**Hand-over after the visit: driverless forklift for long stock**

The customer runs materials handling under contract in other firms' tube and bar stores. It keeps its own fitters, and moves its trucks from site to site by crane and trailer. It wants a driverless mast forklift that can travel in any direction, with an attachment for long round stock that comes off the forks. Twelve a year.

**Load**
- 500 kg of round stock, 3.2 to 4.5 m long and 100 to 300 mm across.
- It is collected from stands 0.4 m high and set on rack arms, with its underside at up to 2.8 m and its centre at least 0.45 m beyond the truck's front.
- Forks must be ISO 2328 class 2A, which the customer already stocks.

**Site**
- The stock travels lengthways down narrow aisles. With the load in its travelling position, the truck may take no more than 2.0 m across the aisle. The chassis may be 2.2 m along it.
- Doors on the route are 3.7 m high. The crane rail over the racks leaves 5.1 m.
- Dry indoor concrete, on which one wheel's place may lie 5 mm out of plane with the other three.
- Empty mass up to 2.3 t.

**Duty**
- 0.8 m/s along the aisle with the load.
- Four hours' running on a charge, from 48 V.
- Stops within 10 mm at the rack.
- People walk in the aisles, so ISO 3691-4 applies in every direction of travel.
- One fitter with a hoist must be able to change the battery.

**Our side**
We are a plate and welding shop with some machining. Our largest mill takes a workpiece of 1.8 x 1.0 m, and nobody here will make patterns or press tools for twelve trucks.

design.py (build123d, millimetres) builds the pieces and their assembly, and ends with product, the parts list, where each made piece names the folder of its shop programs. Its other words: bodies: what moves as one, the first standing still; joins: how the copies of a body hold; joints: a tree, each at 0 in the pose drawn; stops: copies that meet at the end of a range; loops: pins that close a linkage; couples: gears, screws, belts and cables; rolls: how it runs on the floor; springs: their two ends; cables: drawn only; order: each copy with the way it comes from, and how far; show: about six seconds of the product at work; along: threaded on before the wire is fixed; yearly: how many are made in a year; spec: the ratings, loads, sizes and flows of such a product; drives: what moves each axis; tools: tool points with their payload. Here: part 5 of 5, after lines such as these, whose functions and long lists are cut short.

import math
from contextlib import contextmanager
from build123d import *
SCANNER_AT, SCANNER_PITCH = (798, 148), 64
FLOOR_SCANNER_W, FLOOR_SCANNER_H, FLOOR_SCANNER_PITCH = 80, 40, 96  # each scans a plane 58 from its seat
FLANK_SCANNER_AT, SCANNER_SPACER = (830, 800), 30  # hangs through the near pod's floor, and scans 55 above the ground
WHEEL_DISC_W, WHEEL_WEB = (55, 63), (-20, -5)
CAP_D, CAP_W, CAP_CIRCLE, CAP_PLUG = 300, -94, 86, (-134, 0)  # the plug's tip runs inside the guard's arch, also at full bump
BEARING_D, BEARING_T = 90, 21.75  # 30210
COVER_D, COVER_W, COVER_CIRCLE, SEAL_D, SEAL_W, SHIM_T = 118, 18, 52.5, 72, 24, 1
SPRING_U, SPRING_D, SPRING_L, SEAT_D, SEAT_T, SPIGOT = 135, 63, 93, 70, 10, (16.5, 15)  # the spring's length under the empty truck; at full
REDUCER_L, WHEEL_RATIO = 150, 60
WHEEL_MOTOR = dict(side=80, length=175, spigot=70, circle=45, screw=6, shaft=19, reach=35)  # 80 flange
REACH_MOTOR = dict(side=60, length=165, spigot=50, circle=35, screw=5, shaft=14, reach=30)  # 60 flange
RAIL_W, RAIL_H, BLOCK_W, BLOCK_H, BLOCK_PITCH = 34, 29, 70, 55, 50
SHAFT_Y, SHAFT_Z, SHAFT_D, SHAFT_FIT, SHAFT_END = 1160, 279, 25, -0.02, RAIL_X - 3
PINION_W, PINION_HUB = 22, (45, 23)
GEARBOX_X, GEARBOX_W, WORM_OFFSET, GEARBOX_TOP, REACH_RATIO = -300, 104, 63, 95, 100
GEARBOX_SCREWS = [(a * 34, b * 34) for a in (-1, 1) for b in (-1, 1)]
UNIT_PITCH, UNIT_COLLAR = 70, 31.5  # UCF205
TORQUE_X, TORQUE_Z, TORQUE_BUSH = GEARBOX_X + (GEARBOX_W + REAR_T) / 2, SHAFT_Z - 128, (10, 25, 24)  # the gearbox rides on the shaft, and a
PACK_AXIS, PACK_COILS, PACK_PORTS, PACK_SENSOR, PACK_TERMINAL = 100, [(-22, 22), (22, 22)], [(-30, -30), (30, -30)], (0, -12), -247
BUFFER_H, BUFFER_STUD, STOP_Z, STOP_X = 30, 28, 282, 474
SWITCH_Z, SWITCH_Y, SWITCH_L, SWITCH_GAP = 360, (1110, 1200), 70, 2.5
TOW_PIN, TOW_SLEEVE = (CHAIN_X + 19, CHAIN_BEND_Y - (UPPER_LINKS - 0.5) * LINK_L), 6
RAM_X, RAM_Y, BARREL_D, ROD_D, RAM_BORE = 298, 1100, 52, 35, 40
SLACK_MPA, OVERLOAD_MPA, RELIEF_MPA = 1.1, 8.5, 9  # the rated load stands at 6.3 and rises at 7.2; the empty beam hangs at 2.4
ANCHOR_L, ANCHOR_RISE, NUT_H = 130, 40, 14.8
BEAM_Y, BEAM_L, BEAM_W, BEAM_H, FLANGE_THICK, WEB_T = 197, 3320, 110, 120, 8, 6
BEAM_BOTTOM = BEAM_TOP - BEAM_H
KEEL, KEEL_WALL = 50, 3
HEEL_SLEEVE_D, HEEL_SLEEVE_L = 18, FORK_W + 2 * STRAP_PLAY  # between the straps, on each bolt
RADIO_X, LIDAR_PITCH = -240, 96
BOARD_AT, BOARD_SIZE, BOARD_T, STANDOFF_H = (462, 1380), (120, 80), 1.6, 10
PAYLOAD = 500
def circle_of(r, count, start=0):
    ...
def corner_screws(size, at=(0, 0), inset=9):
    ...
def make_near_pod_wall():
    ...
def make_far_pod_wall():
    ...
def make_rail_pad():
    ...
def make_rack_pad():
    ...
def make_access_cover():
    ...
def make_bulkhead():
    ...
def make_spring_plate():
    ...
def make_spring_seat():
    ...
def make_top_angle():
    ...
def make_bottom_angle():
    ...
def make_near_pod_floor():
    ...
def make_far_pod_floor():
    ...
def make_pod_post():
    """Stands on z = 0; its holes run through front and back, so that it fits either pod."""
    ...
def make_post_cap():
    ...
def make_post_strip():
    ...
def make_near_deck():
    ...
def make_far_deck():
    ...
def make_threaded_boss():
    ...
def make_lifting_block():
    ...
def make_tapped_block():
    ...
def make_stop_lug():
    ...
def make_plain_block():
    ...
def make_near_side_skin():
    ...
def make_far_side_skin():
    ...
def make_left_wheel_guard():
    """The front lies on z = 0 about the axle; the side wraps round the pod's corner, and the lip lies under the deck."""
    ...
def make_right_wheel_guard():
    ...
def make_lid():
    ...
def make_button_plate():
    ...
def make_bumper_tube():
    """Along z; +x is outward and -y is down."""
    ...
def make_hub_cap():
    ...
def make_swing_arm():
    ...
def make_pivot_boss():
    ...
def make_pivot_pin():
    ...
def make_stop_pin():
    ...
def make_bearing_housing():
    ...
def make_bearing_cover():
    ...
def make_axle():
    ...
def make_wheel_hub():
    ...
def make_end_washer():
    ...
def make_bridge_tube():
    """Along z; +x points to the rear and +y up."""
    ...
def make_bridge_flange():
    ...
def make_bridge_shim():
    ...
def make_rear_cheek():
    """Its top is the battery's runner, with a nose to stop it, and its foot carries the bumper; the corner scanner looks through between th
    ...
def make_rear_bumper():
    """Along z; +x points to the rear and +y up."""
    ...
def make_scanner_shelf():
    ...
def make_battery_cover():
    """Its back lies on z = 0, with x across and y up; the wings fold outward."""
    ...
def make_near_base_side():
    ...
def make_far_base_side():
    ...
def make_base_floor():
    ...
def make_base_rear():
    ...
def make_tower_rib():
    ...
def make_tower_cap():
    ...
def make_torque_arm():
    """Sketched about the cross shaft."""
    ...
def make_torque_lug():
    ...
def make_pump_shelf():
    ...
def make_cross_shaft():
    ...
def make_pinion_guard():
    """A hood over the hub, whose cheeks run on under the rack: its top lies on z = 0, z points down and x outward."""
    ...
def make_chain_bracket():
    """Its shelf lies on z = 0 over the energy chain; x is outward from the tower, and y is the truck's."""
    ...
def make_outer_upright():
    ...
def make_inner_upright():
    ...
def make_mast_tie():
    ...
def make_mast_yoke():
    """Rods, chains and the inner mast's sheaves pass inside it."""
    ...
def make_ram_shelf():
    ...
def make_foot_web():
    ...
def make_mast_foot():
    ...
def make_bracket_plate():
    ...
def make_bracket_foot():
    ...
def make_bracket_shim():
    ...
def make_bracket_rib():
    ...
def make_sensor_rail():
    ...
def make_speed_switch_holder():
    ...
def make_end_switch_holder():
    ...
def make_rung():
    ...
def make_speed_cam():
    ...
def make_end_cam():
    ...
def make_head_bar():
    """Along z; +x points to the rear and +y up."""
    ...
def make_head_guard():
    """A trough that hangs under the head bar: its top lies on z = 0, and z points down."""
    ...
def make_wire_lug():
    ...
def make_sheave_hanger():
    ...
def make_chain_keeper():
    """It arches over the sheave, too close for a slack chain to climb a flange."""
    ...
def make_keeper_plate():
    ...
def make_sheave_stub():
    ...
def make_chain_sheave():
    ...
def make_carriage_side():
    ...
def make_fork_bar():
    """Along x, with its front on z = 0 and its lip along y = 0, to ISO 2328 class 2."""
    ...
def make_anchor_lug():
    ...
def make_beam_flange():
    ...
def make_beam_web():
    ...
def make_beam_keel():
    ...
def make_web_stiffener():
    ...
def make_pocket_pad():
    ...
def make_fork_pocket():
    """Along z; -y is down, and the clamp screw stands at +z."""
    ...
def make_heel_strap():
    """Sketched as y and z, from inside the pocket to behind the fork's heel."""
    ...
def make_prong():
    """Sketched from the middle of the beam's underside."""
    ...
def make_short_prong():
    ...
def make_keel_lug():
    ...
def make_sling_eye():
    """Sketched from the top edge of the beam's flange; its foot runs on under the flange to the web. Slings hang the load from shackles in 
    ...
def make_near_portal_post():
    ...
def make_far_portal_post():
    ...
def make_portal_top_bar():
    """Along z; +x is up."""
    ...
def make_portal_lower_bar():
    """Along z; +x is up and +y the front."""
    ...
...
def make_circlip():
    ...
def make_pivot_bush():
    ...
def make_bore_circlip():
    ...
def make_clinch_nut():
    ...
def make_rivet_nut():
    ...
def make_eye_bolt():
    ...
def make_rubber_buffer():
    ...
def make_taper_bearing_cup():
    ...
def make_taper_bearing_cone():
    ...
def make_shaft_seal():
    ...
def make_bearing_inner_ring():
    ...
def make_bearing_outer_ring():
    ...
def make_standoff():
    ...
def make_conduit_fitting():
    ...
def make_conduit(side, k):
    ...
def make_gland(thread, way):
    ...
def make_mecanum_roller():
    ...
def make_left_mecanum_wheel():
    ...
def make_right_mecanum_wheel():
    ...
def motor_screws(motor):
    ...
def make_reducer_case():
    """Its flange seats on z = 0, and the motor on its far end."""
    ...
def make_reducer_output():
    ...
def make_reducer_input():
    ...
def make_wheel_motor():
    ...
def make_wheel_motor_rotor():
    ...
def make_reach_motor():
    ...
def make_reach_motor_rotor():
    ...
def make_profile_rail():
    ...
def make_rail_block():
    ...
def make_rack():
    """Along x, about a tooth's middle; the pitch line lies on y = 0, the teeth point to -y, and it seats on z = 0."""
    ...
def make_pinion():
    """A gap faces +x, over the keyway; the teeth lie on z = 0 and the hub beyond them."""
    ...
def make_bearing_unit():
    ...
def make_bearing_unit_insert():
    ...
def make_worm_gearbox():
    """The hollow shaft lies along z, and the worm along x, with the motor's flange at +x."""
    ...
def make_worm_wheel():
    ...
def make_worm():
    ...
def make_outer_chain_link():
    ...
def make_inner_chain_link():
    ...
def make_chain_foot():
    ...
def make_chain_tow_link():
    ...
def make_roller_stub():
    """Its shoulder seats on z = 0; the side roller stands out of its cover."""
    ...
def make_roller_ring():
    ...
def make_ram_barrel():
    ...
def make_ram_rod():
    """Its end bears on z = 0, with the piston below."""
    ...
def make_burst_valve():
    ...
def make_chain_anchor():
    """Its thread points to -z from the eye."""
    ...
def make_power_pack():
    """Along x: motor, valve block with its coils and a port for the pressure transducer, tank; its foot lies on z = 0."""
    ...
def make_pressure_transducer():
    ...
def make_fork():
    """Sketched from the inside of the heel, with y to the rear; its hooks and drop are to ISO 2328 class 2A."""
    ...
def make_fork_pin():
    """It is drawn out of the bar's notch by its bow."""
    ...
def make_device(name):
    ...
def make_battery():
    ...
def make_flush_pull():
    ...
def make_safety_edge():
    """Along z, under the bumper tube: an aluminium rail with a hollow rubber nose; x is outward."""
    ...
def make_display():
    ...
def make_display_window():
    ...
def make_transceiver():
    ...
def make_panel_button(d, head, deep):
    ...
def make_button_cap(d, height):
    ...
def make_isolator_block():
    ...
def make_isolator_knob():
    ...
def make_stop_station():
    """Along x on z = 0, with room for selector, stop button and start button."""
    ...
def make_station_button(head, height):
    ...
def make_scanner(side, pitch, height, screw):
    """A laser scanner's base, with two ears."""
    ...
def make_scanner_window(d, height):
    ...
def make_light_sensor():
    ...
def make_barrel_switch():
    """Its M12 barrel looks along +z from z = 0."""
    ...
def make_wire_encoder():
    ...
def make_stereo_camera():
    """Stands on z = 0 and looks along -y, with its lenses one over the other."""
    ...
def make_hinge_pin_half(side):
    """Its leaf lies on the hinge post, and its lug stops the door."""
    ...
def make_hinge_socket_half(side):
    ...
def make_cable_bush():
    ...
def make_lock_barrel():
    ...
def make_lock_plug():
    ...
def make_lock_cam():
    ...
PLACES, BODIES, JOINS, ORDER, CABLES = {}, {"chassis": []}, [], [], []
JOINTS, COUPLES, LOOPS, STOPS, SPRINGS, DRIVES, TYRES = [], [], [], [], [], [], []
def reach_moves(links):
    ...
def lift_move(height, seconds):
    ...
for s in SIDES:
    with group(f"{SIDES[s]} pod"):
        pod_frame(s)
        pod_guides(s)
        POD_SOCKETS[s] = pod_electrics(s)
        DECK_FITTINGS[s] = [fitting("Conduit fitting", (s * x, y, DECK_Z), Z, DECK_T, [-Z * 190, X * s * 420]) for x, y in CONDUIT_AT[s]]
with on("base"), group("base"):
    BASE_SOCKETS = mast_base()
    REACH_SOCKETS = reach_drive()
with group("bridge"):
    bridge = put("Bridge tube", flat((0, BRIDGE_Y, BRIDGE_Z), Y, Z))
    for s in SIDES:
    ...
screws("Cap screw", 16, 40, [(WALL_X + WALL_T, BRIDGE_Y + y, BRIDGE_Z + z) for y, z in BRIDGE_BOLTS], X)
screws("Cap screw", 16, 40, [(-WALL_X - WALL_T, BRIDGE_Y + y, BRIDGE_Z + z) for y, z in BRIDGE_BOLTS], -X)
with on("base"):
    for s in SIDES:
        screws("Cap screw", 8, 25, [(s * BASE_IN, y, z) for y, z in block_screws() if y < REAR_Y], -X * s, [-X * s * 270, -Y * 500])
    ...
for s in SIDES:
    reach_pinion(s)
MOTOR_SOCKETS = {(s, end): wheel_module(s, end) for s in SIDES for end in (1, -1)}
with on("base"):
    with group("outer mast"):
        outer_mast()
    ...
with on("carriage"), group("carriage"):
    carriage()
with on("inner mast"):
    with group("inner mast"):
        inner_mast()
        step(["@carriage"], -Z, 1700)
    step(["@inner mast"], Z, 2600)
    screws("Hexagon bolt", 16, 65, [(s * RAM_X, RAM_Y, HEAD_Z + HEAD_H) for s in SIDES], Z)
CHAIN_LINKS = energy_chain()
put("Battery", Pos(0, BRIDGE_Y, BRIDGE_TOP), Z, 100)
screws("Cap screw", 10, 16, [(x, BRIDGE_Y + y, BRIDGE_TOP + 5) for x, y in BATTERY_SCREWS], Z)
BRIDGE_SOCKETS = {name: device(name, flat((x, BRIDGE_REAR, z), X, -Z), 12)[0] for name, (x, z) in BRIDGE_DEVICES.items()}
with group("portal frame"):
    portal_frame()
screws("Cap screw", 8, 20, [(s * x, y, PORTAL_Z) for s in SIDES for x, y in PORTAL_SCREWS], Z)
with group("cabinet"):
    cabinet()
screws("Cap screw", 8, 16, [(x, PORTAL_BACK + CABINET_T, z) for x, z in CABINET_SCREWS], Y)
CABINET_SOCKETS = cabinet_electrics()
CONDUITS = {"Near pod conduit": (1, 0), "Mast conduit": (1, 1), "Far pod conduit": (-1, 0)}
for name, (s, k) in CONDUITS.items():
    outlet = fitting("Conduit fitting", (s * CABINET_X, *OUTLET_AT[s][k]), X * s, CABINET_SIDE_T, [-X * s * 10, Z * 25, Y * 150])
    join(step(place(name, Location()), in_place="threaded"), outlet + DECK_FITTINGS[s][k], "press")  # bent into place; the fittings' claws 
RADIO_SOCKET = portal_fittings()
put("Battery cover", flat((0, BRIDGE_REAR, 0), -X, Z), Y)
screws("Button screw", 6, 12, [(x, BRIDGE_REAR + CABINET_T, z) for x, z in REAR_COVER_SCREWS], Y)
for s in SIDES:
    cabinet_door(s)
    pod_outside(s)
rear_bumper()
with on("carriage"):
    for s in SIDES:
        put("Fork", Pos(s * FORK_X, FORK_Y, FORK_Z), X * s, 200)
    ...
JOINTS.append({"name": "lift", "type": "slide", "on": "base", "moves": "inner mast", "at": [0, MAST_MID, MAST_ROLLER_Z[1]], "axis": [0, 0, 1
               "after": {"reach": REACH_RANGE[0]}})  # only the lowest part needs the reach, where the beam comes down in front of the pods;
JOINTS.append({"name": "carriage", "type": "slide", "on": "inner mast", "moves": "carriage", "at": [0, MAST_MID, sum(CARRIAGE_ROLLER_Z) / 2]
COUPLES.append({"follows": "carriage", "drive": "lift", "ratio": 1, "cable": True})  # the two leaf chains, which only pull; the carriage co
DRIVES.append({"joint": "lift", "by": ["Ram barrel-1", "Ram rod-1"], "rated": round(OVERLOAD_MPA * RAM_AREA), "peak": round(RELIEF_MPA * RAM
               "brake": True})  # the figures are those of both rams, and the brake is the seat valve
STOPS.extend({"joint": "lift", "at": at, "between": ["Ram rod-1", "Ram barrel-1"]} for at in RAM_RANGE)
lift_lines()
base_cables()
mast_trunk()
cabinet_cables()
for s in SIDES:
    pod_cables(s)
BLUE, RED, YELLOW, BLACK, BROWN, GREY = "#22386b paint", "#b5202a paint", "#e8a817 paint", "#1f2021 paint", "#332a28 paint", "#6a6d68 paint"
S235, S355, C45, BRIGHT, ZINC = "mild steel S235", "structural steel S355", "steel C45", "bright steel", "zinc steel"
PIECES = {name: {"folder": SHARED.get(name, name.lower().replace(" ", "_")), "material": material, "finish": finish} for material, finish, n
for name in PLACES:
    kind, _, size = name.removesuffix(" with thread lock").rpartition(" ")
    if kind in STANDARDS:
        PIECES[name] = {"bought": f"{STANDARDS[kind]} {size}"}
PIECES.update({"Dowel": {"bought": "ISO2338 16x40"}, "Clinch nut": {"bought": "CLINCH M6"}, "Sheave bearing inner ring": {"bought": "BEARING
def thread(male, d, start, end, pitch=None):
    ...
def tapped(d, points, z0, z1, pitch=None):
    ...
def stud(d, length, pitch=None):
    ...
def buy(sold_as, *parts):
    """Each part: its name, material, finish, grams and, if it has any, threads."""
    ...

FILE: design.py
AXIS, STEEL, ALLOY, PLASTIC, RACE = [(0, 0)], "steel", "aluminium", "PA6", "bearing steel 100Cr6"
for hand in ("Left", "Right"):
    buy(f"Mecanum wheel 380 x 140, {hand.lower()} hand, 12 polyurethane rollers on ball bearings, 1200 kg",
        (f"{hand} Mecanum wheel", STEEL, BLACK, 21000, tapped(8, circle_of(CAP_CIRCLE, 4, 45), -WHEEL_DISC_W[1], -WHEEL_DISC_W[0])), (f"{hand} Mecanum roller", "polyurethane 95 Shore A on a steel core", "#2a2a28 plastic", 620))
buy("brushless servo motor 48 V 1 kW, 3.2 N m, 3000 rpm, with 2.5 N m spring brake and absolute encoder", ("Wheel motor", ALLOY, BLACK, 3300), ("Wheel motor rotor", STEEL, BRIGHT, 1100))
buy("planetary reducer size 115, 60:1, 260 N m, hollow keyed output 35, clamping input 19", ("Planetary reducer", STEEL, GREY, 7800, tapped(6, motor_screws(WHEEL_MOTOR), REDUCER_L, REDUCER_L - 15)),
    ("Reducer output", STEEL, BRIGHT, 950), ("Reducer input", STEEL, BRIGHT, 600))
buy("brushless servo motor 48 V 400 W, 1.3 N m, 3000 rpm, with 1.5 N m spring brake and absolute encoder", ("Reach motor", ALLOY, BLACK, 1600), ("Reach motor rotor", STEEL, BRIGHT, 550))
buy("worm gearbox size 63, 100:1, 125 N m, hollow keyed output 25, clamping input 14",
    ("Worm gearbox", ALLOY, GREY, 4200, tapped(8, GEARBOX_SCREWS, GEARBOX_W / 2, GEARBOX_W / 2 - 16)
     + [thread(False, 5, (GEARBOX_TOP, y - WORM_OFFSET, z), (GEARBOX_TOP - 14, y - WORM_OFFSET, z)) for y, z in motor_screws(REACH_MOTOR)]),
    ("Worm wheel", "bronze on a steel hub", "bronze", 1200), ("Worm", STEEL, BRIGHT, 900))
buy("spur rack module 2.5, 25 x 25 x 1180, steel C45, induction hardened", ("Rack", C45, "blackened steel", 5000))
buy("spur pinion module 2.5, 25 teeth, bore 25 with keyway, steel C45, induction hardened",
    ("Pinion", C45, "blackened steel", 650, [thread(False, 6, (-PINION_HUB[0] / 2, 0, PINION_W + 13), (-SHAFT_D / 2, 0, PINION_W + 13))]))
buy("profile rail size 35 x 1280 with two standard blocks, 49.5 kN", ("Profile rail", RACE, "ground steel", 8100),
    ("Rail block", RACE, BRIGHT, 1450, tapped(8, corner_screws((BLOCK_PITCH, BLOCK_PITCH), inset=0), BLOCK_H, BLOCK_H - 12)))
buy("square four-bolt bearing unit, size 205, for a 25 shaft", ("Bearing unit", "cast iron", "green paint", 745),
    ("Bearing unit insert", RACE, BRIGHT, 86, [thread(False, 6, (-16.85, 0, UNIT_COLLAR), (-SHAFT_D / 2, 0, UNIT_COLLAR))]))
buy("taper roller bearing 30210, 50 x 90 x 21.75", ("Taper bearing cup", RACE, "ground steel", 178), ("Taper bearing cone", RACE, "ground steel", 362))
buy("laminated shim ring 80 x 90 x 1, peeled to set the end play", ("Bearing shim", "spring steel", BRIGHT, 10))
buy("rotary shaft seal 50 x 72 x 8, type AS, nbr", ("Shaft seal", "rubber NBR", "black rubber", 25))
buy("flanged composite bush 25 x 28 x 21.5, flange 35", ("Pivot bush", "mild steel strip with sintered bronze and PTFE lining", "tin-plated steel", 24))
buy("shaft circlip DIN 471 25 x 1.2, groove 23.9 x 1.3", ("Circlip", "spring steel", "blackened spring steel", 1.8))
for width, height, length in ((14, 9, 56), (10, 8, 50), (8, 7, 100), (8, 7, 32)):
    buy(f"feather key with round ends, {width} x {height} x {length}, to DIN 6885", (f"Key {width}x{height}x{length}", C45, BRIGHT, round(width * height * length * 0.0074)))
buy("polyurethane spring ISO 10069-1, 63 x 17, free length 100, 80 Shore A, 240 N/mm", ("Front wheel spring", "polyurethane rubber", "#b8741a rubber", 350))
buy("polyurethane spring ISO 10069-1, 63 x 17, free length 100, 90 Shore A, 480 N/mm", ("Wheel spring", "polyurethane rubber", "#a8301a rubber", 350))
buy("rubber bush bonded between steel sleeves, 10 x 25 x 24", ("Torque bush", "rubber NR between steel sleeves", "black rubber", 40))
buy("spacer sleeve 18 x 12.5 x 102, steel, blackened", ("Heel sleeve", STEEL, "blackened steel", 105))
buy("spacer sleeve 10 x 5.3 x 30, steel, zinc-plated", ("Scanner spacer", STEEL, ZINC, 13))
buy("bore circlip DIN 472 52 x 2, groove 55 x 2.15", ("Bore circlip", "spring steel", "blackened spring steel", 8.8))
buy("blind rivet nut M5, reduced head, sheet 0.5-3, steel", ("Rivet nut", STEEL, ZINC, 1.6, tapped(5, AXIS, -6.4, -11.9)))
buy("hex lock nut M12x1, 15 across flats, 2.5 high", ("Switch nut", "brass", "nickel", 1.9, tapped(12, AXIS, 0, 2.5, 1)))
buy("spacer sleeve 8 x 6.2 x 6, stainless", ("Tow sleeve", "stainless steel 304", "stainless steel", 1))
buy("spacer sleeve 16 x 8.4 x 31, steel, zinc-plated", ("Cap spacer", STEEL, ZINC, 35))

buy("rubber buffer mount 40 x 30 M8, stud 28 mm and tapped hole", ("Rubber buffer", "rubber NR", "black rubber", 85, stud(8, BUFFER_STUD)))
buy("high-strength eye bolt M16, grade 8, 1500 kg with an inclined sling, zinc flake coated", ("Eye bolt", STEEL, ZINC, 273, stud(16, 27)))
buy("combined roller 4.454, 62.5, side roller set by an eccentric from 30.5 to 32, weld-in stub 30, 31 kN", ("Roller stub", "weldable steel 20MnV", BRIGHT, 280), ("Roller ring", RACE, BRIGHT, 290))
buy("single-acting hydraulic cylinder, bore 40, rod 35, stroke 1900, 16 MPa",
    ("Ram barrel", "honed steel tube E355", RED, 15500, tapped(16, AXIS, 0, 22) + [thread(False, 16.66, (BARREL_D / 2, 0, 36), (BARREL_D / 2 - 16, 0, 36), 1.337)]),
    ("Ram rod", "hard-chromed steel C45", "chrome", 16400, tapped(16, AXIS, 0, -30)))
buy("hose-burst valve G3/8, 10 l/min", ("Burst valve", STEEL, ZINC, 75, stud(16.66, 12, 1.337)))
buy(f"hydraulic power pack 48 V 2.2 kW, 7.5 l/min, relief {RELIEF_MPA} MPa, with 24 V seat valve, proportional lowering valve, manual lowering valve, slack-chain valve that shuts under 0.9 MPa, and 7 l tank",
    ("Power pack", STEEL, "#34362a paint", 27000, tapped(13.16, [PACK_SENSOR], PACK_AXIS + 65, PACK_AXIS + 50, 1.337)))
buy(f"safety pressure transducer G1/4, 24 V, 0 to 16 MPa, two channels, CANopen Safety, PL d, with limits at {SLACK_MPA} and {OVERLOAD_MPA} MPa", ("Pressure transducer", "stainless steel 304", "stainless steel", 90, stud(13.16, 12, 1.337)))
buy("leaf chain anchor LH1044, M16 x 130", ("Chain anchor", "alloy steel 42CrMo4", "blackened steel", 300, stud(16, ANCHOR_L)))
buy("fork ISO 2328 class 2A, 100 x 35 x 900, with locking pin, 1500 kg a pair", ("Fork", "alloy steel 42CrMo4", BLACK, 36000), ("Fork pin", STEEL, "blackened steel", 150))
buy("energy chain 56 x 32, bend radius 65, with end links and strain reliefs", *[(name, "PA6-GF30", "black plastic", 55) for name in ("Chain foot", "Outer chain link", "Inner chain link", "Chain tow link")])
buy("lithium iron phosphate battery 48 V 200 Ah, with management system, thermistors, 125 A charge fuse, keyed plugs, grips and lifting lugs", ("Battery", STEEL, BLACK, 88000))
buy("flush pull 88 x 46, stainless", ("Flush pull", "stainless steel 304", "stainless steel", 70))
buy("safety edge 1630, two channels, on an aluminium rail", ("Safety edge", "rubber EPDM on aluminium", "black rubber", 900))
buy("safety laser scanner 24 V, 270 degrees, 3 m, two channels, PL d", ("Floor scanner", ALLOY, BLACK, 650), ("Floor scanner window", "PC", "#15151a plastic", 150))
buy("laser scanner 24 V, 270 degrees, with warning and stop fields", ("Safety scanner", ALLOY, BLACK, 220), ("Safety scanner window", "PC", "#15151a plastic", 60))
buy("navigation lidar 24 V, 360 degrees, Ethernet", ("Navigation lidar", ALLOY, BLACK, 600), ("Navigation lidar window", "PC", "#15151a plastic", 150))
buy("stereo camera 24 V, Ethernet", ("Stereo camera", ALLOY, BLACK, 900))
buy("draw-wire absolute encoder 24 V, 3 m, CANopen", ("Wire encoder", ALLOY, "aluminium", 550))
buy("photoelectric sensor 24 V, 2 m", ("Light sensor", "ABS", "white plastic", 25))
for name in ("Reach switch", "Lift switch"):
    buy(f"inductive safety switch M12 x 1 x 70, 24 V, range 4 mm, two channels, PL d, as {name.lower()}", (name, "brass", "nickel", 35, stud(12, SWITCH_L, 1)))
buy("LED display 24 V, two rows, RS-485", ("Display", ALLOY, BLACK, 600), ("Display window", "PC", "#4a1c18 plastic", 8))
buy("optical data transceiver 24 V", ("Transceiver", "ABS", "#3c4048 plastic", 130))
buy("push button 16 mm, 24 V 1 A, with nut", ("Panel button", "stainless steel 304", "stainless steel", 22, stud(16, 14, 1)), ("Panel button cap", "PC", "#8a6a55 plastic", 1),
    ("Panel button nut", "brass", "nickel", 3, tapped(16, AXIS, 0, 3, 1)))
buy("control station 24 V with emergency stop button (two channels), mode selector and start button", ("Stop station", "PC", "white plastic", 260),
    ("Mode selector", PLASTIC, "black plastic", 15), ("Emergency stop button", PLASTIC, "red plastic", 25), ("Start button", PLASTIC, "#1c9a6c plastic", 12))
buy("battery isolator switch 48 V 250 A, lockable", ("Isolator", PLASTIC, "yellow plastic", 40, stud(22, 18, 1.5)), ("Isolator knob", PLASTIC, "red plastic", 25), ("Isolator block", PLASTIC, "black plastic", 320, tapped(22, AXIS, 0, -17, 1.5)))
buy("flashing beacon with buzzer 24 V 2 W, 22 mm, with nut", ("Beacon", PLASTIC, "black plastic", 20, stud(22, 16, 1.5)), ("Beacon lens", "PC", "orange plastic", 8), ("Beacon nut", PLASTIC, "black plastic", 3, tapped(22, AXIS, 0, 5, 1.5)))
buy("quarter-turn cabinet lock, body 19, tongue 35", ("Lock barrel", "zinc", "chrome", 22, stud(19, 16, 1)), ("Lock plug", "zinc", "chrome", 16, tapped(4, AXIS, -18.1, -11)),
    ("Barrel nut", STEEL, ZINC, 4, tapped(19, AXIS, 0, 3, 1)), ("Lock cam", STEEL, ZINC, 10))
for side, hand in (("Near", "left"), ("Far", "right")):
    buy(f"screw-on flag hinge with a stop at 120 degrees, {hand} hand, barrel 12", (f"{side} hinge pin half", S235, YELLOW, 85), (f"{side} hinge socket half", S235, YELLOW, 40))
buy("hexagon standoff M3 x 10, male and female, brass", ("Standoff", "brass", "brass", 2, stud(3, 6) + tapped(3, AXIS, STANDOFF_H, STANDOFF_H - 7)))
buy("push-in cable bush for a 14 hole, bore 9", ("Cable bush", PLASTIC, "black plastic", 1))
buy("conduit fitting M32 x 1.5, NW 29", ("Conduit fitting", PLASTIC, "black plastic", 25, stud(32, 14, 1.5)))
for size, grams in ((16, 6), (32, 25)):
    buy(f"cable gland M{size} x 1.5, long thread", (f"Gland M{size}", PLASTIC, "black plastic", grams, stud(size, 14, 1.5)))
    buy(f"gland lock nut M{size} x 1.5", (f"Gland nut M{size}", PLASTIC, "black plastic", grams // 3, tapped(size, AXIS, 0, 5, 1.5)))
for name, grams in zip(CONDUITS, (50, 55, 95)):
    buy(f"flexible conduit NW 29, cut to length for the {name.lower()}", (name, PLASTIC, "black plastic", grams))
    PIECES[name]["flexible"] = True
for name, sold_as, finish, grams in [
        ("Wheel servo drive", "servo drive 48 V, 30 A rated, 80 A peak, with brake output, safe torque off, safe stop 1 and safely limited speed", "aluminium", 650),
        ("Reach servo drive", "servo drive 48 V, 12 A rated, 36 A peak, with brake output and safe torque off", "aluminium", 400),
        ("Pump controller", "motor controller 48 V 120 A, with safe torque off", "aluminium", 900), ("Pod terminal box", "terminal box 48 V 100 A and 24 V, with two 40 A fuses, CANopen Safety node and keyed sockets", GREY, 1300),
        ("Mast terminal box", "terminal box 48 V 100 A and 24 V, with 80 A and 20 A fuses, CANopen Safety node, Ethernet coupler and keyed sockets", GREY, 1400), ("Navigation computer", "fanless computer 24 V 35 W", "aluminium", 1400),
        ("Motion controller", "motion controller 24 V 8 W, CANopen", GREY, 450), ("Safety controller", "safety controller 24 V 10 W, PL d, CANopen Safety, two contactor outputs and two force-guided relay contacts 6 A", "yellow plastic", 700),
        ("Terminal strip", "terminal strip 24 V 20 A with fuses", "grey plastic", 400), ("DC converter", "DC converter 48 V to 24 V 500 W", "aluminium", 1100),
        ("Distribution block", "distribution block 48 V 250 A with three 100 A branch fuses and a fuse monitor", "grey plastic", 900), ("Main fuse holder", "fuse 200 A 80 V in a covered holder", "black plastic", 220),
        ("Control fuse holder", "fuse 15 A 80 V in a covered holder", "black plastic", 40),
        ("Main contactor", "contactor 48 V 200 A, coil 24 V with suppressor, mirror contact", "black plastic", 650), ("Precharge resistor", "precharge resistor 47 ohm 50 W", "aluminium", 60),
        ("Charging contact block", "charging contact block 58 V 100 A", "black plastic", 700), ("QR floor reader", "QR floor code reader 24 V", GREY, 260), ("Radio", "wireless client 24 V with two aerials", "black plastic", 350)]:
    buy(sold_as, (name, ALLOY if finish in ("aluminium", GREY) else PLASTIC, finish, grams))


def copies(name, piece):
    return [location * piece for location in PLACES[name]]


if __name__ == "__main__":
    assembly = Compound(children=[
        *copies("Near pod wall", make_near_pod_wall()),  # Near pod wall
        *copies("Rail pad", make_rail_pad()),  # Rail pad
        *copies("Rack pad", make_rack_pad()),  # Rack pad
        *copies("Pod post", make_pod_post()),  # Pod post
        *copies("Post cap", make_post_cap()),  # Post cap
        *copies("Bulkhead", make_bulkhead()),  # Bulkhead
        *copies("Spring plate", make_spring_plate()),  # Spring plate
        *copies("Spring seat", make_spring_seat()),  # Spring seat
        *copies("Near pod floor", make_near_pod_floor()),  # Near pod floor
        *copies("Far pod floor", make_far_pod_floor()),  # Far pod floor
        *copies("Bottom angle", make_bottom_angle()),  # Bottom angle
        *copies("Top angle", make_top_angle()),  # Top angle
        *copies("Near deck", make_near_deck()),  # Near deck
        *copies("Eye bolt boss", make_threaded_boss()),  # Eye bolt boss
        *copies("Lifting block", make_lifting_block()),  # Lifting block
        *copies("Stop block", make_tapped_block()),  # Stop block
        *copies("Switch flag", make_plain_block()),  # Switch flag
        *copies("Cable bush", make_cable_bush()),  # Cable bush
        *copies("Profile rail", make_profile_rail()),  # Profile rail
        *copies("Cap screw M8x40 with thread lock", make_cap_screw(8, 40)),  # Cap screw M8x40 with thread lock
        *copies("Rack", make_rack()),  # Rack
        *copies("Cap screw M6x40 with thread lock", make_cap_screw(6, 40)),  # Cap screw M6x40 with thread lock
        *copies("Rubber buffer", make_rubber_buffer()),  # Rubber buffer
        *copies("Nut M8", make_nut(8, 13, 6.8)),  # Nut M8
        *copies("Rail block", make_rail_block()),  # Rail block
        *copies("Pod terminal box", make_device("Pod terminal box")),  # Pod terminal box
        *copies("Cap screw M5x12 with thread lock", make_cap_screw(5, 12)),  # Cap screw M5x12 with thread lock
        *copies("Wheel servo drive", make_device("Wheel servo drive")),  # Wheel servo drive
        *copies("Cap screw M4x8 with thread lock", make_cap_screw(4, 8)),  # Cap screw M4x8 with thread lock
        *copies("Scanner spacer", make_ring(5.3, 10, SCANNER_SPACER)),  # Scanner spacer
        *copies("Floor scanner", make_scanner(FLOOR_SCANNER_W, FLOOR_SCANNER_PITCH, FLOOR_SCANNER_H, 5)),  # Floor scanner
        *copies("Floor scanner window", make_scanner_window(76, 42)),  # Floor scanner window
        *copies("Cap screw M5x40 with thread lock", make_cap_screw(5, 40)),  # Cap screw M5x40 with thread lock
        *copies("Conduit fitting", make_conduit_fitting()),  # Conduit fitting
        *copies("Gland nut M32", make_nut(32, 38, 5)),  # Gland nut M32
        *copies("Far pod wall", make_far_pod_wall()),  # Far pod wall
        *copies("Far deck", make_far_deck()),  # Far deck
        *copies("Base floor", make_base_floor()),  # Base floor
        *copies("Base rear", make_base_rear()),  # Base rear
        *copies("Torque lug", make_torque_lug()),  # Torque lug
        *copies("Pump shelf", make_pump_shelf()),  # Pump shelf
        *copies("Near base side", make_near_base_side()),  # Near base side
        *copies("Far base side", make_far_base_side()),  # Far base side
        *copies("Tower rib", make_tower_rib()),  # Tower rib
        *copies("Tower cap", make_tower_cap()),  # Tower cap
        *copies("Stop lug", make_stop_lug()),  # Stop lug
        *copies("Pinion guard", make_pinion_guard()),  # Pinion guard
        *copies("Reach servo drive", make_device("Reach servo drive")),  # Reach servo drive
        *copies("Cap screw M4x12 with thread lock", make_cap_screw(4, 12)),  # Cap screw M4x12 with thread lock
        *copies("Pump controller", make_device("Pump controller")),  # Pump controller
        *copies("Mast terminal box", make_device("Mast terminal box")),  # Mast terminal box
        *copies("Bearing unit", make_bearing_unit()),  # Bearing unit
        *copies("Bearing unit insert", make_bearing_unit_insert()),  # Bearing unit insert
        *copies("Cap screw M10x30 with thread lock", make_cap_screw(10, 30)),  # Cap screw M10x30 with thread lock
        *copies("Worm gearbox", make_worm_gearbox()),  # Worm gearbox
        *copies("Worm wheel", make_worm_wheel()),  # Worm wheel
        *copies("Worm", make_worm()),  # Worm
        *copies("Torque arm", make_torque_arm()),  # Torque arm
        *copies("Torque bush", make_ring(*TORQUE_BUSH)),  # Torque bush
        *copies("Cap screw M10x40 with thread lock", make_cap_screw(10, 40)),  # Cap screw M10x40 with thread lock
        *copies("Cap screw M8x25 with thread lock", make_cap_screw(8, 25)),  # Cap screw M8x25 with thread lock
        *copies("Cross shaft", make_cross_shaft()),  # Cross shaft
        *copies("Set screw M6x6 with thread lock", make_set_screw(6, 6)),  # Set screw M6x6 with thread lock
        *copies("Key 8x7x100", make_key(8, 7, 100)),  # Key 8x7x100
        *copies("Key 8x7x32", make_key(8, 7, 32)),  # Key 8x7x32
        *copies("Pinion", make_pinion()),  # Pinion
        *copies("Set screw M6x10 with thread lock", make_set_screw(6, 10)),  # Set screw M6x10 with thread lock
        *copies("Access cover", make_access_cover()),  # Access cover
        *copies("Reach motor", make_reach_motor()),  # Reach motor
        *copies("Reach motor rotor", make_reach_motor_rotor()),  # Reach motor rotor
        *copies("Cap screw M5x20 with thread lock", make_cap_screw(5, 20)),  # Cap screw M5x20 with thread lock
        *copies("Reach switch", make_barrel_switch()),  # Reach switch
        *copies("Switch nut", make_nut(12, 15, 2.5)),  # Switch nut
        *copies("Bridge tube", make_bridge_tube()),  # Bridge tube
        *copies("Bridge flange", make_bridge_flange()),  # Bridge flange
        *copies("Rear cheek", make_rear_cheek()),  # Rear cheek
        *copies("Dowel", make_dowel()),  # Dowel
        *copies("Bridge shim", make_bridge_shim()),  # Bridge shim
        *copies("Cap screw M16x40 with thread lock", make_cap_screw(16, 40)),  # Cap screw M16x40 with thread lock
        *copies("Power pack", make_power_pack()),  # Power pack
        *copies("Pressure transducer", make_pressure_transducer()),  # Pressure transducer
        *copies("Cap screw M8x16 with thread lock", make_cap_screw(8, 16)),  # Cap screw M8x16 with thread lock
        *copies("Wheel spring", make_ring(17, SPRING_D, SPRING_L)),  # Wheel spring
        *copies("Front wheel spring", make_ring(17, SPRING_D, SPRING_L)),  # Front wheel spring
        *copies("Swing arm", make_swing_arm()),  # Swing arm
        *copies("Pivot boss", make_pivot_boss()),  # Pivot boss
        *copies("Pivot bush", make_pivot_bush()),  # Pivot bush
        *copies("Pivot pin", make_pivot_pin()),  # Pivot pin
        *copies("Button screw M6x16 with thread lock", make_button_screw(6, 16)),  # Button screw M6x16 with thread lock
        *copies("Circlip", make_circlip()),  # Circlip
        *copies("Stop pin", make_stop_pin()),  # Stop pin
        *copies("Set screw M8x20 with thread lock", make_set_screw(8, 20)),  # Set screw M8x20 with thread lock
        *copies("Bearing housing", make_bearing_housing()),  # Bearing housing
        *copies("Taper bearing cup", make_taper_bearing_cup()),  # Taper bearing cup
        *copies("Axle", make_axle()),  # Axle
        *copies("Taper bearing cone", make_taper_bearing_cone()),  # Taper bearing cone
        *copies("Key 10x8x50", make_key(10, 8, 50)),  # Key 10x8x50
        *copies("Bearing shim", make_ring(80, BEARING_D - 0.1, SHIM_T)),  # Bearing shim
        *copies("Bearing cover", make_bearing_cover()),  # Bearing cover
        *copies("Shaft seal", make_shaft_seal()),  # Shaft seal
        *copies("Cap screw M6x25 with thread lock", make_cap_screw(6, 25)),  # Cap screw M6x25 with thread lock
        *copies("Key 14x9x56", make_key(14, 9, 56)),  # Key 14x9x56
        *copies("Planetary reducer", make_reducer_case()),  # Planetary reducer
        *copies("Reducer output", make_reducer_output()),  # Reducer output
        *copies("Reducer input", make_reducer_input()),  # Reducer input
        *copies("Cap screw M10x55 with thread lock", make_cap_screw(10, 55)),  # Cap screw M10x55 with thread lock
        *copies("Wheel motor", make_wheel_motor()),  # Wheel motor
        *copies("Wheel motor rotor", make_wheel_motor_rotor()),  # Wheel motor rotor
        *copies("Cap screw M6x20 with thread lock", make_cap_screw(6, 20)),  # Cap screw M6x20 with thread lock
        *copies("Wheel hub", make_wheel_hub()),  # Wheel hub
        *copies("End washer", make_end_washer()),  # End washer
        *copies("Hexagon bolt M16x35 with thread lock", make_hexagon_bolt(16, 35)),  # Hexagon bolt M16x35 with thread lock
        *copies("Right Mecanum wheel", make_right_mecanum_wheel()),  # Right Mecanum wheel
        *copies("Right Mecanum roller", make_mecanum_roller()),  # Right Mecanum roller
        *copies("Cap screw M12x30 with thread lock", make_cap_screw(12, 30)),  # Cap screw M12x30 with thread lock
        *copies("Right wheel guard", make_right_wheel_guard()),  # Right wheel guard
        *copies("Clinch nut", make_clinch_nut()),  # Clinch nut
        *copies("Button screw M6x12 with thread lock", make_button_screw(6, 12)),  # Button screw M6x12 with thread lock
        *copies("Cap spacer", make_ring(8.4, 16, -WHEEL_DISC_W[1] - CAP_W)),  # Cap spacer
        *copies("Hub cap", make_hub_cap()),  # Hub cap
        *copies("Button screw M8x45 with thread lock", make_button_screw(8, 45)),  # Button screw M8x45 with thread lock
        *copies("Left Mecanum wheel", make_left_mecanum_wheel()),  # Left Mecanum wheel
        *copies("Left Mecanum roller", make_mecanum_roller()),  # Left Mecanum roller
        *copies("Left wheel guard", make_left_wheel_guard()),  # Left wheel guard
        *copies("Mast foot", make_mast_foot()),  # Mast foot
        *copies("Outer upright", make_outer_upright()),  # Outer upright
        *copies("Foot web", make_foot_web()),  # Foot web
        *copies("Ram shelf", make_ram_shelf()),  # Ram shelf
        *copies("Mast tie", make_mast_tie()),  # Mast tie
        *copies("Mast yoke", make_mast_yoke()),  # Mast yoke
        *copies("Bracket plate", make_bracket_plate()),  # Bracket plate
        *copies("Bracket foot", make_bracket_foot()),  # Bracket foot
        *copies("Bracket rib", make_bracket_rib()),  # Bracket rib
        *copies("Sensor rail", make_sensor_rail()),  # Sensor rail
        *copies("Speed switch holder", make_speed_switch_holder()),  # Speed switch holder
        *copies("End switch holder", make_end_switch_holder()),  # End switch holder
        *copies("Ram barrel", make_ram_barrel()),  # Ram barrel
        *copies("Ram rod", make_ram_rod()),  # Ram rod
        *copies("Hexagon bolt M16x45 with thread lock", make_hexagon_bolt(16, 45)),  # Hexagon bolt M16x45 with thread lock
        *copies("Burst valve", make_burst_valve()),  # Burst valve
        *copies("Chain anchor", make_chain_anchor()),  # Chain anchor
        *copies("Nut M16", make_nut(16, 24, NUT_H)),  # Nut M16
        *copies("Lift switch", make_barrel_switch()),  # Lift switch
        *copies("Hexagon bolt M12x50", make_hexagon_bolt(12, 50)),  # Hexagon bolt M12x50
        *copies("Stereo camera", make_stereo_camera()),  # Stereo camera
        *copies("Wire encoder", make_wire_encoder()),  # Wire encoder
        *copies("Cap screw M5x10 with thread lock", make_cap_screw(5, 10)),  # Cap screw M5x10 with thread lock
        *copies("Bracket shim", make_bracket_shim()),  # Bracket shim
        *copies("Fork bar", make_fork_bar()),  # Fork bar
        *copies("Carriage side", make_carriage_side()),  # Carriage side
        *copies("Anchor lug", make_anchor_lug()),  # Anchor lug
        *copies("Roller stub", make_roller_stub()),  # Roller stub
        *copies("Roller ring", make_roller_ring()),  # Roller ring
        *copies("Inner upright", make_inner_upright()),  # Inner upright
        *copies("Rung", make_rung()),  # Rung
        *copies("Head bar", make_head_bar()),  # Head bar
        *copies("Wire lug", make_wire_lug()),  # Wire lug
        *copies("End cam", make_end_cam()),  # End cam
        *copies("Carriage stop", make_plain_block()),  # Carriage stop
        *copies("Sheave hanger", make_sheave_hanger()),  # Sheave hanger
        *copies("Sheave stub", make_sheave_stub()),  # Sheave stub
        *copies("Chain sheave", make_chain_sheave()),  # Chain sheave
        *copies("Sheave bearing inner ring", make_bearing_inner_ring()),  # Sheave bearing inner ring
        *copies("Sheave bearing outer ring", make_bearing_outer_ring()),  # Sheave bearing outer ring
        *copies("Bore circlip", make_bore_circlip()),  # Bore circlip
        *copies("Chain keeper", make_chain_keeper()),  # Chain keeper
        *copies("Keeper plate", make_keeper_plate()),  # Keeper plate
        *copies("Cap screw M8x70 with thread lock", make_cap_screw(8, 70)),  # Cap screw M8x70 with thread lock
        *copies("Speed cam", make_speed_cam()),  # Speed cam
        *copies("Head guard", make_head_guard()),  # Head guard
        *copies("Hexagon bolt M16x65 with thread lock", make_hexagon_bolt(16, 65)),  # Hexagon bolt M16x65 with thread lock
        *copies("Chain foot", make_chain_foot()),  # Chain foot
        *copies("Outer chain link", make_outer_chain_link()),  # Outer chain link
        *copies("Inner chain link", make_inner_chain_link()),  # Inner chain link
        *copies("Chain tow link", make_chain_tow_link()),  # Chain tow link
        *copies("Tow sleeve", make_ring(6.2, 8, TOW_SLEEVE)),  # Tow sleeve
        *copies("Chain bracket", make_chain_bracket()),  # Chain bracket
        *copies("Button screw M8x16 with thread lock", make_button_screw(8, 16)),  # Button screw M8x16 with thread lock
        *copies("Button screw M6x20 with thread lock", make_button_screw(6, 20)),  # Button screw M6x20 with thread lock
        *copies("Nut M6", make_nut(6, 10, 5.2)),  # Nut M6
        *copies("Battery", make_battery()),  # Battery
        *copies("Cap screw M10x16 with thread lock", make_cap_screw(10, 16)),  # Cap screw M10x16 with thread lock
        *copies("Charging contact block", make_device("Charging contact block")),  # Charging contact block
        *copies("Cap screw M6x12 with thread lock", make_cap_screw(6, 12)),  # Cap screw M6x12 with thread lock
        *copies("QR floor reader", make_device("QR floor reader")),  # QR floor reader
        *copies("Portal lower bar", make_portal_lower_bar()),  # Portal lower bar
        *copies("Near portal post", make_near_portal_post()),  # Near portal post
        *copies("Far portal post", make_far_portal_post()),  # Far portal post
        *copies("Portal top bar", make_portal_top_bar()),  # Portal top bar
        *copies("Portal foot", make_portal_foot()),  # Portal foot
        *copies("Portal gusset", make_portal_gusset()),  # Portal gusset
        *copies("Cabinet bracket", make_cabinet_bracket()),  # Cabinet bracket
        *copies("Cabinet lug", make_tapped_block()),  # Cabinet lug
        *copies("Buffer pad", make_buffer_pad()),  # Buffer pad
        *copies("Cap screw M8x20 with thread lock", make_cap_screw(8, 20)),  # Cap screw M8x20 with thread lock
        *copies("Cabinet shell", make_cabinet_shell()),  # Cabinet shell
        *copies("Backplate bar", make_backplate_bar()),  # Backplate bar
        *copies("Near cabinet side", make_near_cabinet_side()),  # Near cabinet side
        *copies("Blanking plate", make_blanking_plate()),  # Blanking plate
        *copies("Hinge post", make_hinge_post()),  # Hinge post
        *copies("Far cabinet side", make_far_cabinet_side()),  # Far cabinet side
        *copies("Mullion", make_mullion()),  # Mullion
        *copies("Power backplate", make_power_backplate()),  # Power backplate
        *copies("Main fuse holder", make_device("Main fuse holder")),  # Main fuse holder
        *copies("Cap screw M5x8 with thread lock", make_cap_screw(5, 8)),  # Cap screw M5x8 with thread lock
        *copies("Main contactor", make_device("Main contactor")),  # Main contactor
        *copies("Precharge resistor", make_device("Precharge resistor")),  # Precharge resistor
        *copies("Control fuse holder", make_device("Control fuse holder")),  # Control fuse holder
        *copies("Distribution block", make_device("Distribution block")),  # Distribution block
        *copies("DC converter", make_device("DC converter")),  # DC converter
        *copies("Control backplate", make_control_backplate()),  # Control backplate
        *copies("Navigation computer", make_device("Navigation computer")),  # Navigation computer
        *copies("Motion controller", make_device("Motion controller")),  # Motion controller
        *copies("Safety controller", make_device("Safety controller")),  # Safety controller
        *copies("Terminal strip", make_device("Terminal strip")),  # Terminal strip
        *copies("Standoff", make_standoff()),  # Standoff
        *copies("Interface board", make_interface_board()),  # Interface board
        *copies("Cap screw M3x6 with thread lock", make_cap_screw(3, 6)),  # Cap screw M3x6 with thread lock
        *copies("Isolator block", make_isolator_block()),  # Isolator block
        *copies("Isolator", make_panel_button(22, 60, 18)),  # Isolator
        *copies("Isolator knob", make_isolator_knob()),  # Isolator knob
        *copies("Beacon", make_panel_button(22, 30, 30)),  # Beacon
        *copies("Beacon lens", make_button_cap(28, 18)),  # Beacon lens
        *copies("Beacon nut", make_nut(22, 27, 5)),  # Beacon nut
        *copies("Gland M32", make_gland(32, 26)),  # Gland M32
        *copies("Gland M16", make_gland(16, 8)),  # Gland M16
        *copies("Gland nut M16", make_nut(16, 20, 5)),  # Gland nut M16
        *copies("Near pod conduit", make_conduit(1, 0)),  # Near pod conduit
        *copies("Mast conduit", make_conduit(1, 1)),  # Mast conduit
        *copies("Far pod conduit", make_conduit(-1, 0)),  # Far pod conduit
        *copies("Mode selector", make_station_button(24, 14)),  # Mode selector
        *copies("Emergency stop button", make_station_button(30, 20)),  # Emergency stop button
        *copies("Start button", make_station_button(24, 11)),  # Start button
        *copies("Stop station", make_stop_station()),  # Stop station
        *copies("Cap screw M4x10", make_cap_screw(4, 10)),  # Cap screw M4x10
        *copies("Navigation lidar", make_scanner(80, LIDAR_PITCH, 40, 4)),  # Navigation lidar
        *copies("Navigation lidar window", make_scanner_window(76, 42)),  # Navigation lidar window
        *copies("Button screw M4x8 with thread lock", make_button_screw(4, 8)),  # Button screw M4x8 with thread lock
        *copies("Radio", make_device("Radio")),  # Radio
        *copies("Battery cover", make_battery_cover()),  # Battery cover
        *copies("Cabinet door", make_cabinet_door()),  # Cabinet door
        *copies("Lock barrel", make_lock_barrel()),  # Lock barrel
        *copies("Lock plug", make_lock_plug()),  # Lock plug
        *copies("Barrel nut", make_nut(19, 22, 3)),  # Barrel nut
        *copies("Lock cam", make_lock_cam()),  # Lock cam
        *copies("Cap screw M4x6 with thread lock", make_cap_screw(4, 6)),  # Cap screw M4x6 with thread lock
        *copies("Near hinge pin half", make_hinge_pin_half(1)),  # Near hinge pin half
        *copies("Near hinge socket half", make_hinge_socket_half(1)),  # Near hinge socket half
        *copies("Button screw M5x12 with thread lock", make_button_screw(5, 12)),  # Button screw M5x12 with thread lock
        *copies("Nut M5", make_nut(5, 8, 4.7)),  # Nut M5
        *copies("Near side skin", make_near_side_skin()),  # Near side skin
        *copies("Flush pull", make_flush_pull()),  # Flush pull
        *copies("Button screw M3x6 with thread lock", make_button_screw(3, 6)),  # Button screw M3x6 with thread lock
        *copies("Button plate", make_button_plate()),  # Button plate
        *copies("Panel button", make_panel_button(16, 19, 30)),  # Panel button
        *copies("Panel button cap", make_button_cap(11.2, 7)),  # Panel button cap
        *copies("Panel button nut", make_nut(16, 19, 3)),  # Panel button nut
        *copies("Display", make_display()),  # Display
        *copies("Display window", make_display_window()),  # Display window
        *copies("Transceiver", make_transceiver()),  # Transceiver
        *copies("Cap screw M3x8", make_cap_screw(3, 8)),  # Cap screw M3x8
        *copies("Bumper tube", make_bumper_tube()),  # Bumper tube
        *copies("Rivet nut", make_rivet_nut()),  # Rivet nut
        *copies("Safety edge", make_safety_edge()),  # Safety edge
        *copies("Button screw M5x16 with thread lock", make_button_screw(5, 16)),  # Button screw M5x16 with thread lock
        *copies("Cap screw M6x16 with thread lock", make_cap_screw(6, 16)),  # Cap screw M6x16 with thread lock
        *copies("Lid", make_lid()),  # Lid
        *copies("Button screw M5x10 with thread lock", make_button_screw(5, 10)),  # Button screw M5x10 with thread lock
        *copies("Eye bolt", make_eye_bolt()),  # Eye bolt
        *copies("Hexagon bolt M24x30", make_hexagon_bolt(24, 30)),  # Hexagon bolt M24x30
        *copies("Safety scanner", make_scanner(50, SCANNER_PITCH, 24, 5)),  # Safety scanner

        *copies("Safety scanner window", make_scanner_window(46, 48)),  # Safety scanner window
        *copies("Post strip", make_post_strip()),  # Post strip
        *copies("Light sensor", make_light_sensor()),  # Light sensor
        *copies("Far hinge pin half", make_hinge_pin_half(-1)),  # Far hinge pin half
        *copies("Far hinge socket half", make_hinge_socket_half(-1)),  # Far hinge socket half
        *copies("Far side skin", make_far_side_skin()),  # Far side skin
        *copies("Rear bumper", make_rear_bumper()),  # Rear bumper
        *copies("Scanner shelf", make_scanner_shelf()),  # Scanner shelf
        *copies("Fork", make_fork()),  # Fork
        *copies("Fork pin", make_fork_pin()),  # Fork pin
        *copies("Beam flange", make_beam_flange()),  # Beam flange
        *copies("Beam web", make_beam_web()),  # Beam web
        *copies("Beam keel", make_beam_keel()),  # Beam keel
        *copies("Web stiffener", make_web_stiffener()),  # Web stiffener
        *copies("Prong", make_prong()),  # Prong
        *copies("Short prong", make_short_prong()),  # Short prong
        *copies("Keel lug", make_keel_lug()),  # Keel lug
        *copies("Sling eye", make_sling_eye()),  # Sling eye
        *copies("Pocket pad", make_pocket_pad()),  # Pocket pad
        *copies("Fork pocket", make_fork_pocket()),  # Fork pocket
        *copies("Clamp boss", make_threaded_boss()),  # Clamp boss
        *copies("Heel strap", make_heel_strap()),  # Heel strap
        *copies("Heel sleeve", make_ring(12.5, HEEL_SLEEVE_D, HEEL_SLEEVE_L)),  # Heel sleeve
        *copies("Hexagon bolt M12x130", make_hexagon_bolt(12, 130)),  # Hexagon bolt M12x130
        *copies("Lock nut M12", make_lock_nut()),  # Lock nut M12
        *copies("Hexagon bolt M16x80", make_hexagon_bolt(16, 80)),  # Hexagon bolt M16x80
        *copies("Thin nut M16", make_nut(16, 24, 8)),  # Thin nut M16
    ])

BEAM_MIDDLE = [0, BEAM_Y, BEAM_BOTTOM - KEEL]
product = {
    "name": "Omnidirectional mast forklift AGV with long-load beam",
    "yearly": 12,
    "pieces": PIECES,
    "bodies": BODIES,
    "joins": JOINS,
    "joints": JOINTS,
    "stops": STOPS,
    "couples": COUPLES,
    "springs": SPRINGS,
    "loops": LOOPS,
    "rolls": {"along": [1, 0, 0], "wheels": TYRES},  # the four Mecanum wheels also move it along y, turn it on the spot, and mix these
    "drives": DRIVES,
    "tools": [{"on": "Beam keel-1", "at": BEAM_MIDDLE, "payload_kg": PAYLOAD}],
    # 48 V, 200 A: battery > 200 A fuse > isolator > two contactors > distribution block, in single cables of 35 mm2 and 125 C (12 across, 220 A in air).
    #   The first contactor closes first, and the drives charge through the resistor over the second.
    #   Block > 100 A fuse > 2 x 35 mm2 (130 A in a conduit) > each pod's box > two wheel drives (30 A, 80 A peak; 4 mm2): one cable to each motor for its phases and brake, one to its encoder.
    #   Block > 100 A fuse > 4 x 16 mm2, two to a pole (120 A; chain cables 8.5 across, bent to 7.6 diameters) > mast box > reach drive (12 A, 36 A peak; 2.5 mm2; motor, brake, encoder),
    #   and pump controller and motor (60 A, 120 A peak; 2 x 25 mm2).
    # 24 V, 20 A: isolator > control fuse > DC converter, ahead of the contactors > terminal strip > computer, controllers, interface board, and a control cable of its own to each box:
    #   to a pod 14 cores (24 V, CAN in and out, light sensor; display, push buttons and transceiver), to the mast 12 (24 V, CAN, two valves, four switches).
    #   The interface board drives the beacon, and tells the motion controller of the switches; wire encoder and pump controller are on the CAN bus.
    #   The stereo camera has an Ethernet cable of its own to the navigation computer, which also takes lidar, QR reader, radio and transceiver; display and push buttons go to the motion controller.
    # 24 V for the valves, 1.7 A: interface board > the safety controller's two relay contacts in series > back to the board > seat valve and lowering valve > the board's two low-side switches.
    #   Both valves shut without current, so that either contact stops the lowering, whatever the board does; the board reads this rail back.
    # Safety, two channels: the stop buttons go straight to the safety controller. Three floor scanners, three edges, the reach and lift switches and the pressure transducer go to the node
    #   in their box, and from there by CANopen Safety, as do the drives' safe speeds and the pump controller's safe torque off; the scanner on the deck adds a stop field for what stands out above the floor.
    #   The controller allows 1 m/s only with the mast drawn in and the speed cam at its switch, and never toward the open front; otherwise 0.3 m/s.
    #   Under the lower pressure limit (slack chains) it opens the valves' contacts, and the lift can still rise; over the upper one (overload), and at the end cam, it stops the pump, and the lift can still sink.
    #   A stop opens the valves' contacts and stops the pump at once; travel is ramped down at 0.8 m/s2, then the contactors drop and the brakes close, which alone give 1.3 m/s2.
    # Charging, 55 V, 100 A: contact block > 2 x 35 mm2 > the battery's charge port with its 125 A fuse, which its management system keeps dead until the charger answers by radio.
    "cables": CABLES,
    "order": ORDER,
    "show": [{"move": {"roll": 900}, "seconds": 1.1}, *reach_moves(k / 4 for k in range(1, 29)), lift_move(-980, 1.1), lift_move(300, 1.2),
             *reach_moves(k / 4 for k in range(27, -1, -1)), lift_move(0, 0.4), {"move": {"roll": 0}, "seconds": 0.8}],
    "spec": {"grams": 2000000,
             "volts": 48, "run_hours": 4},
}
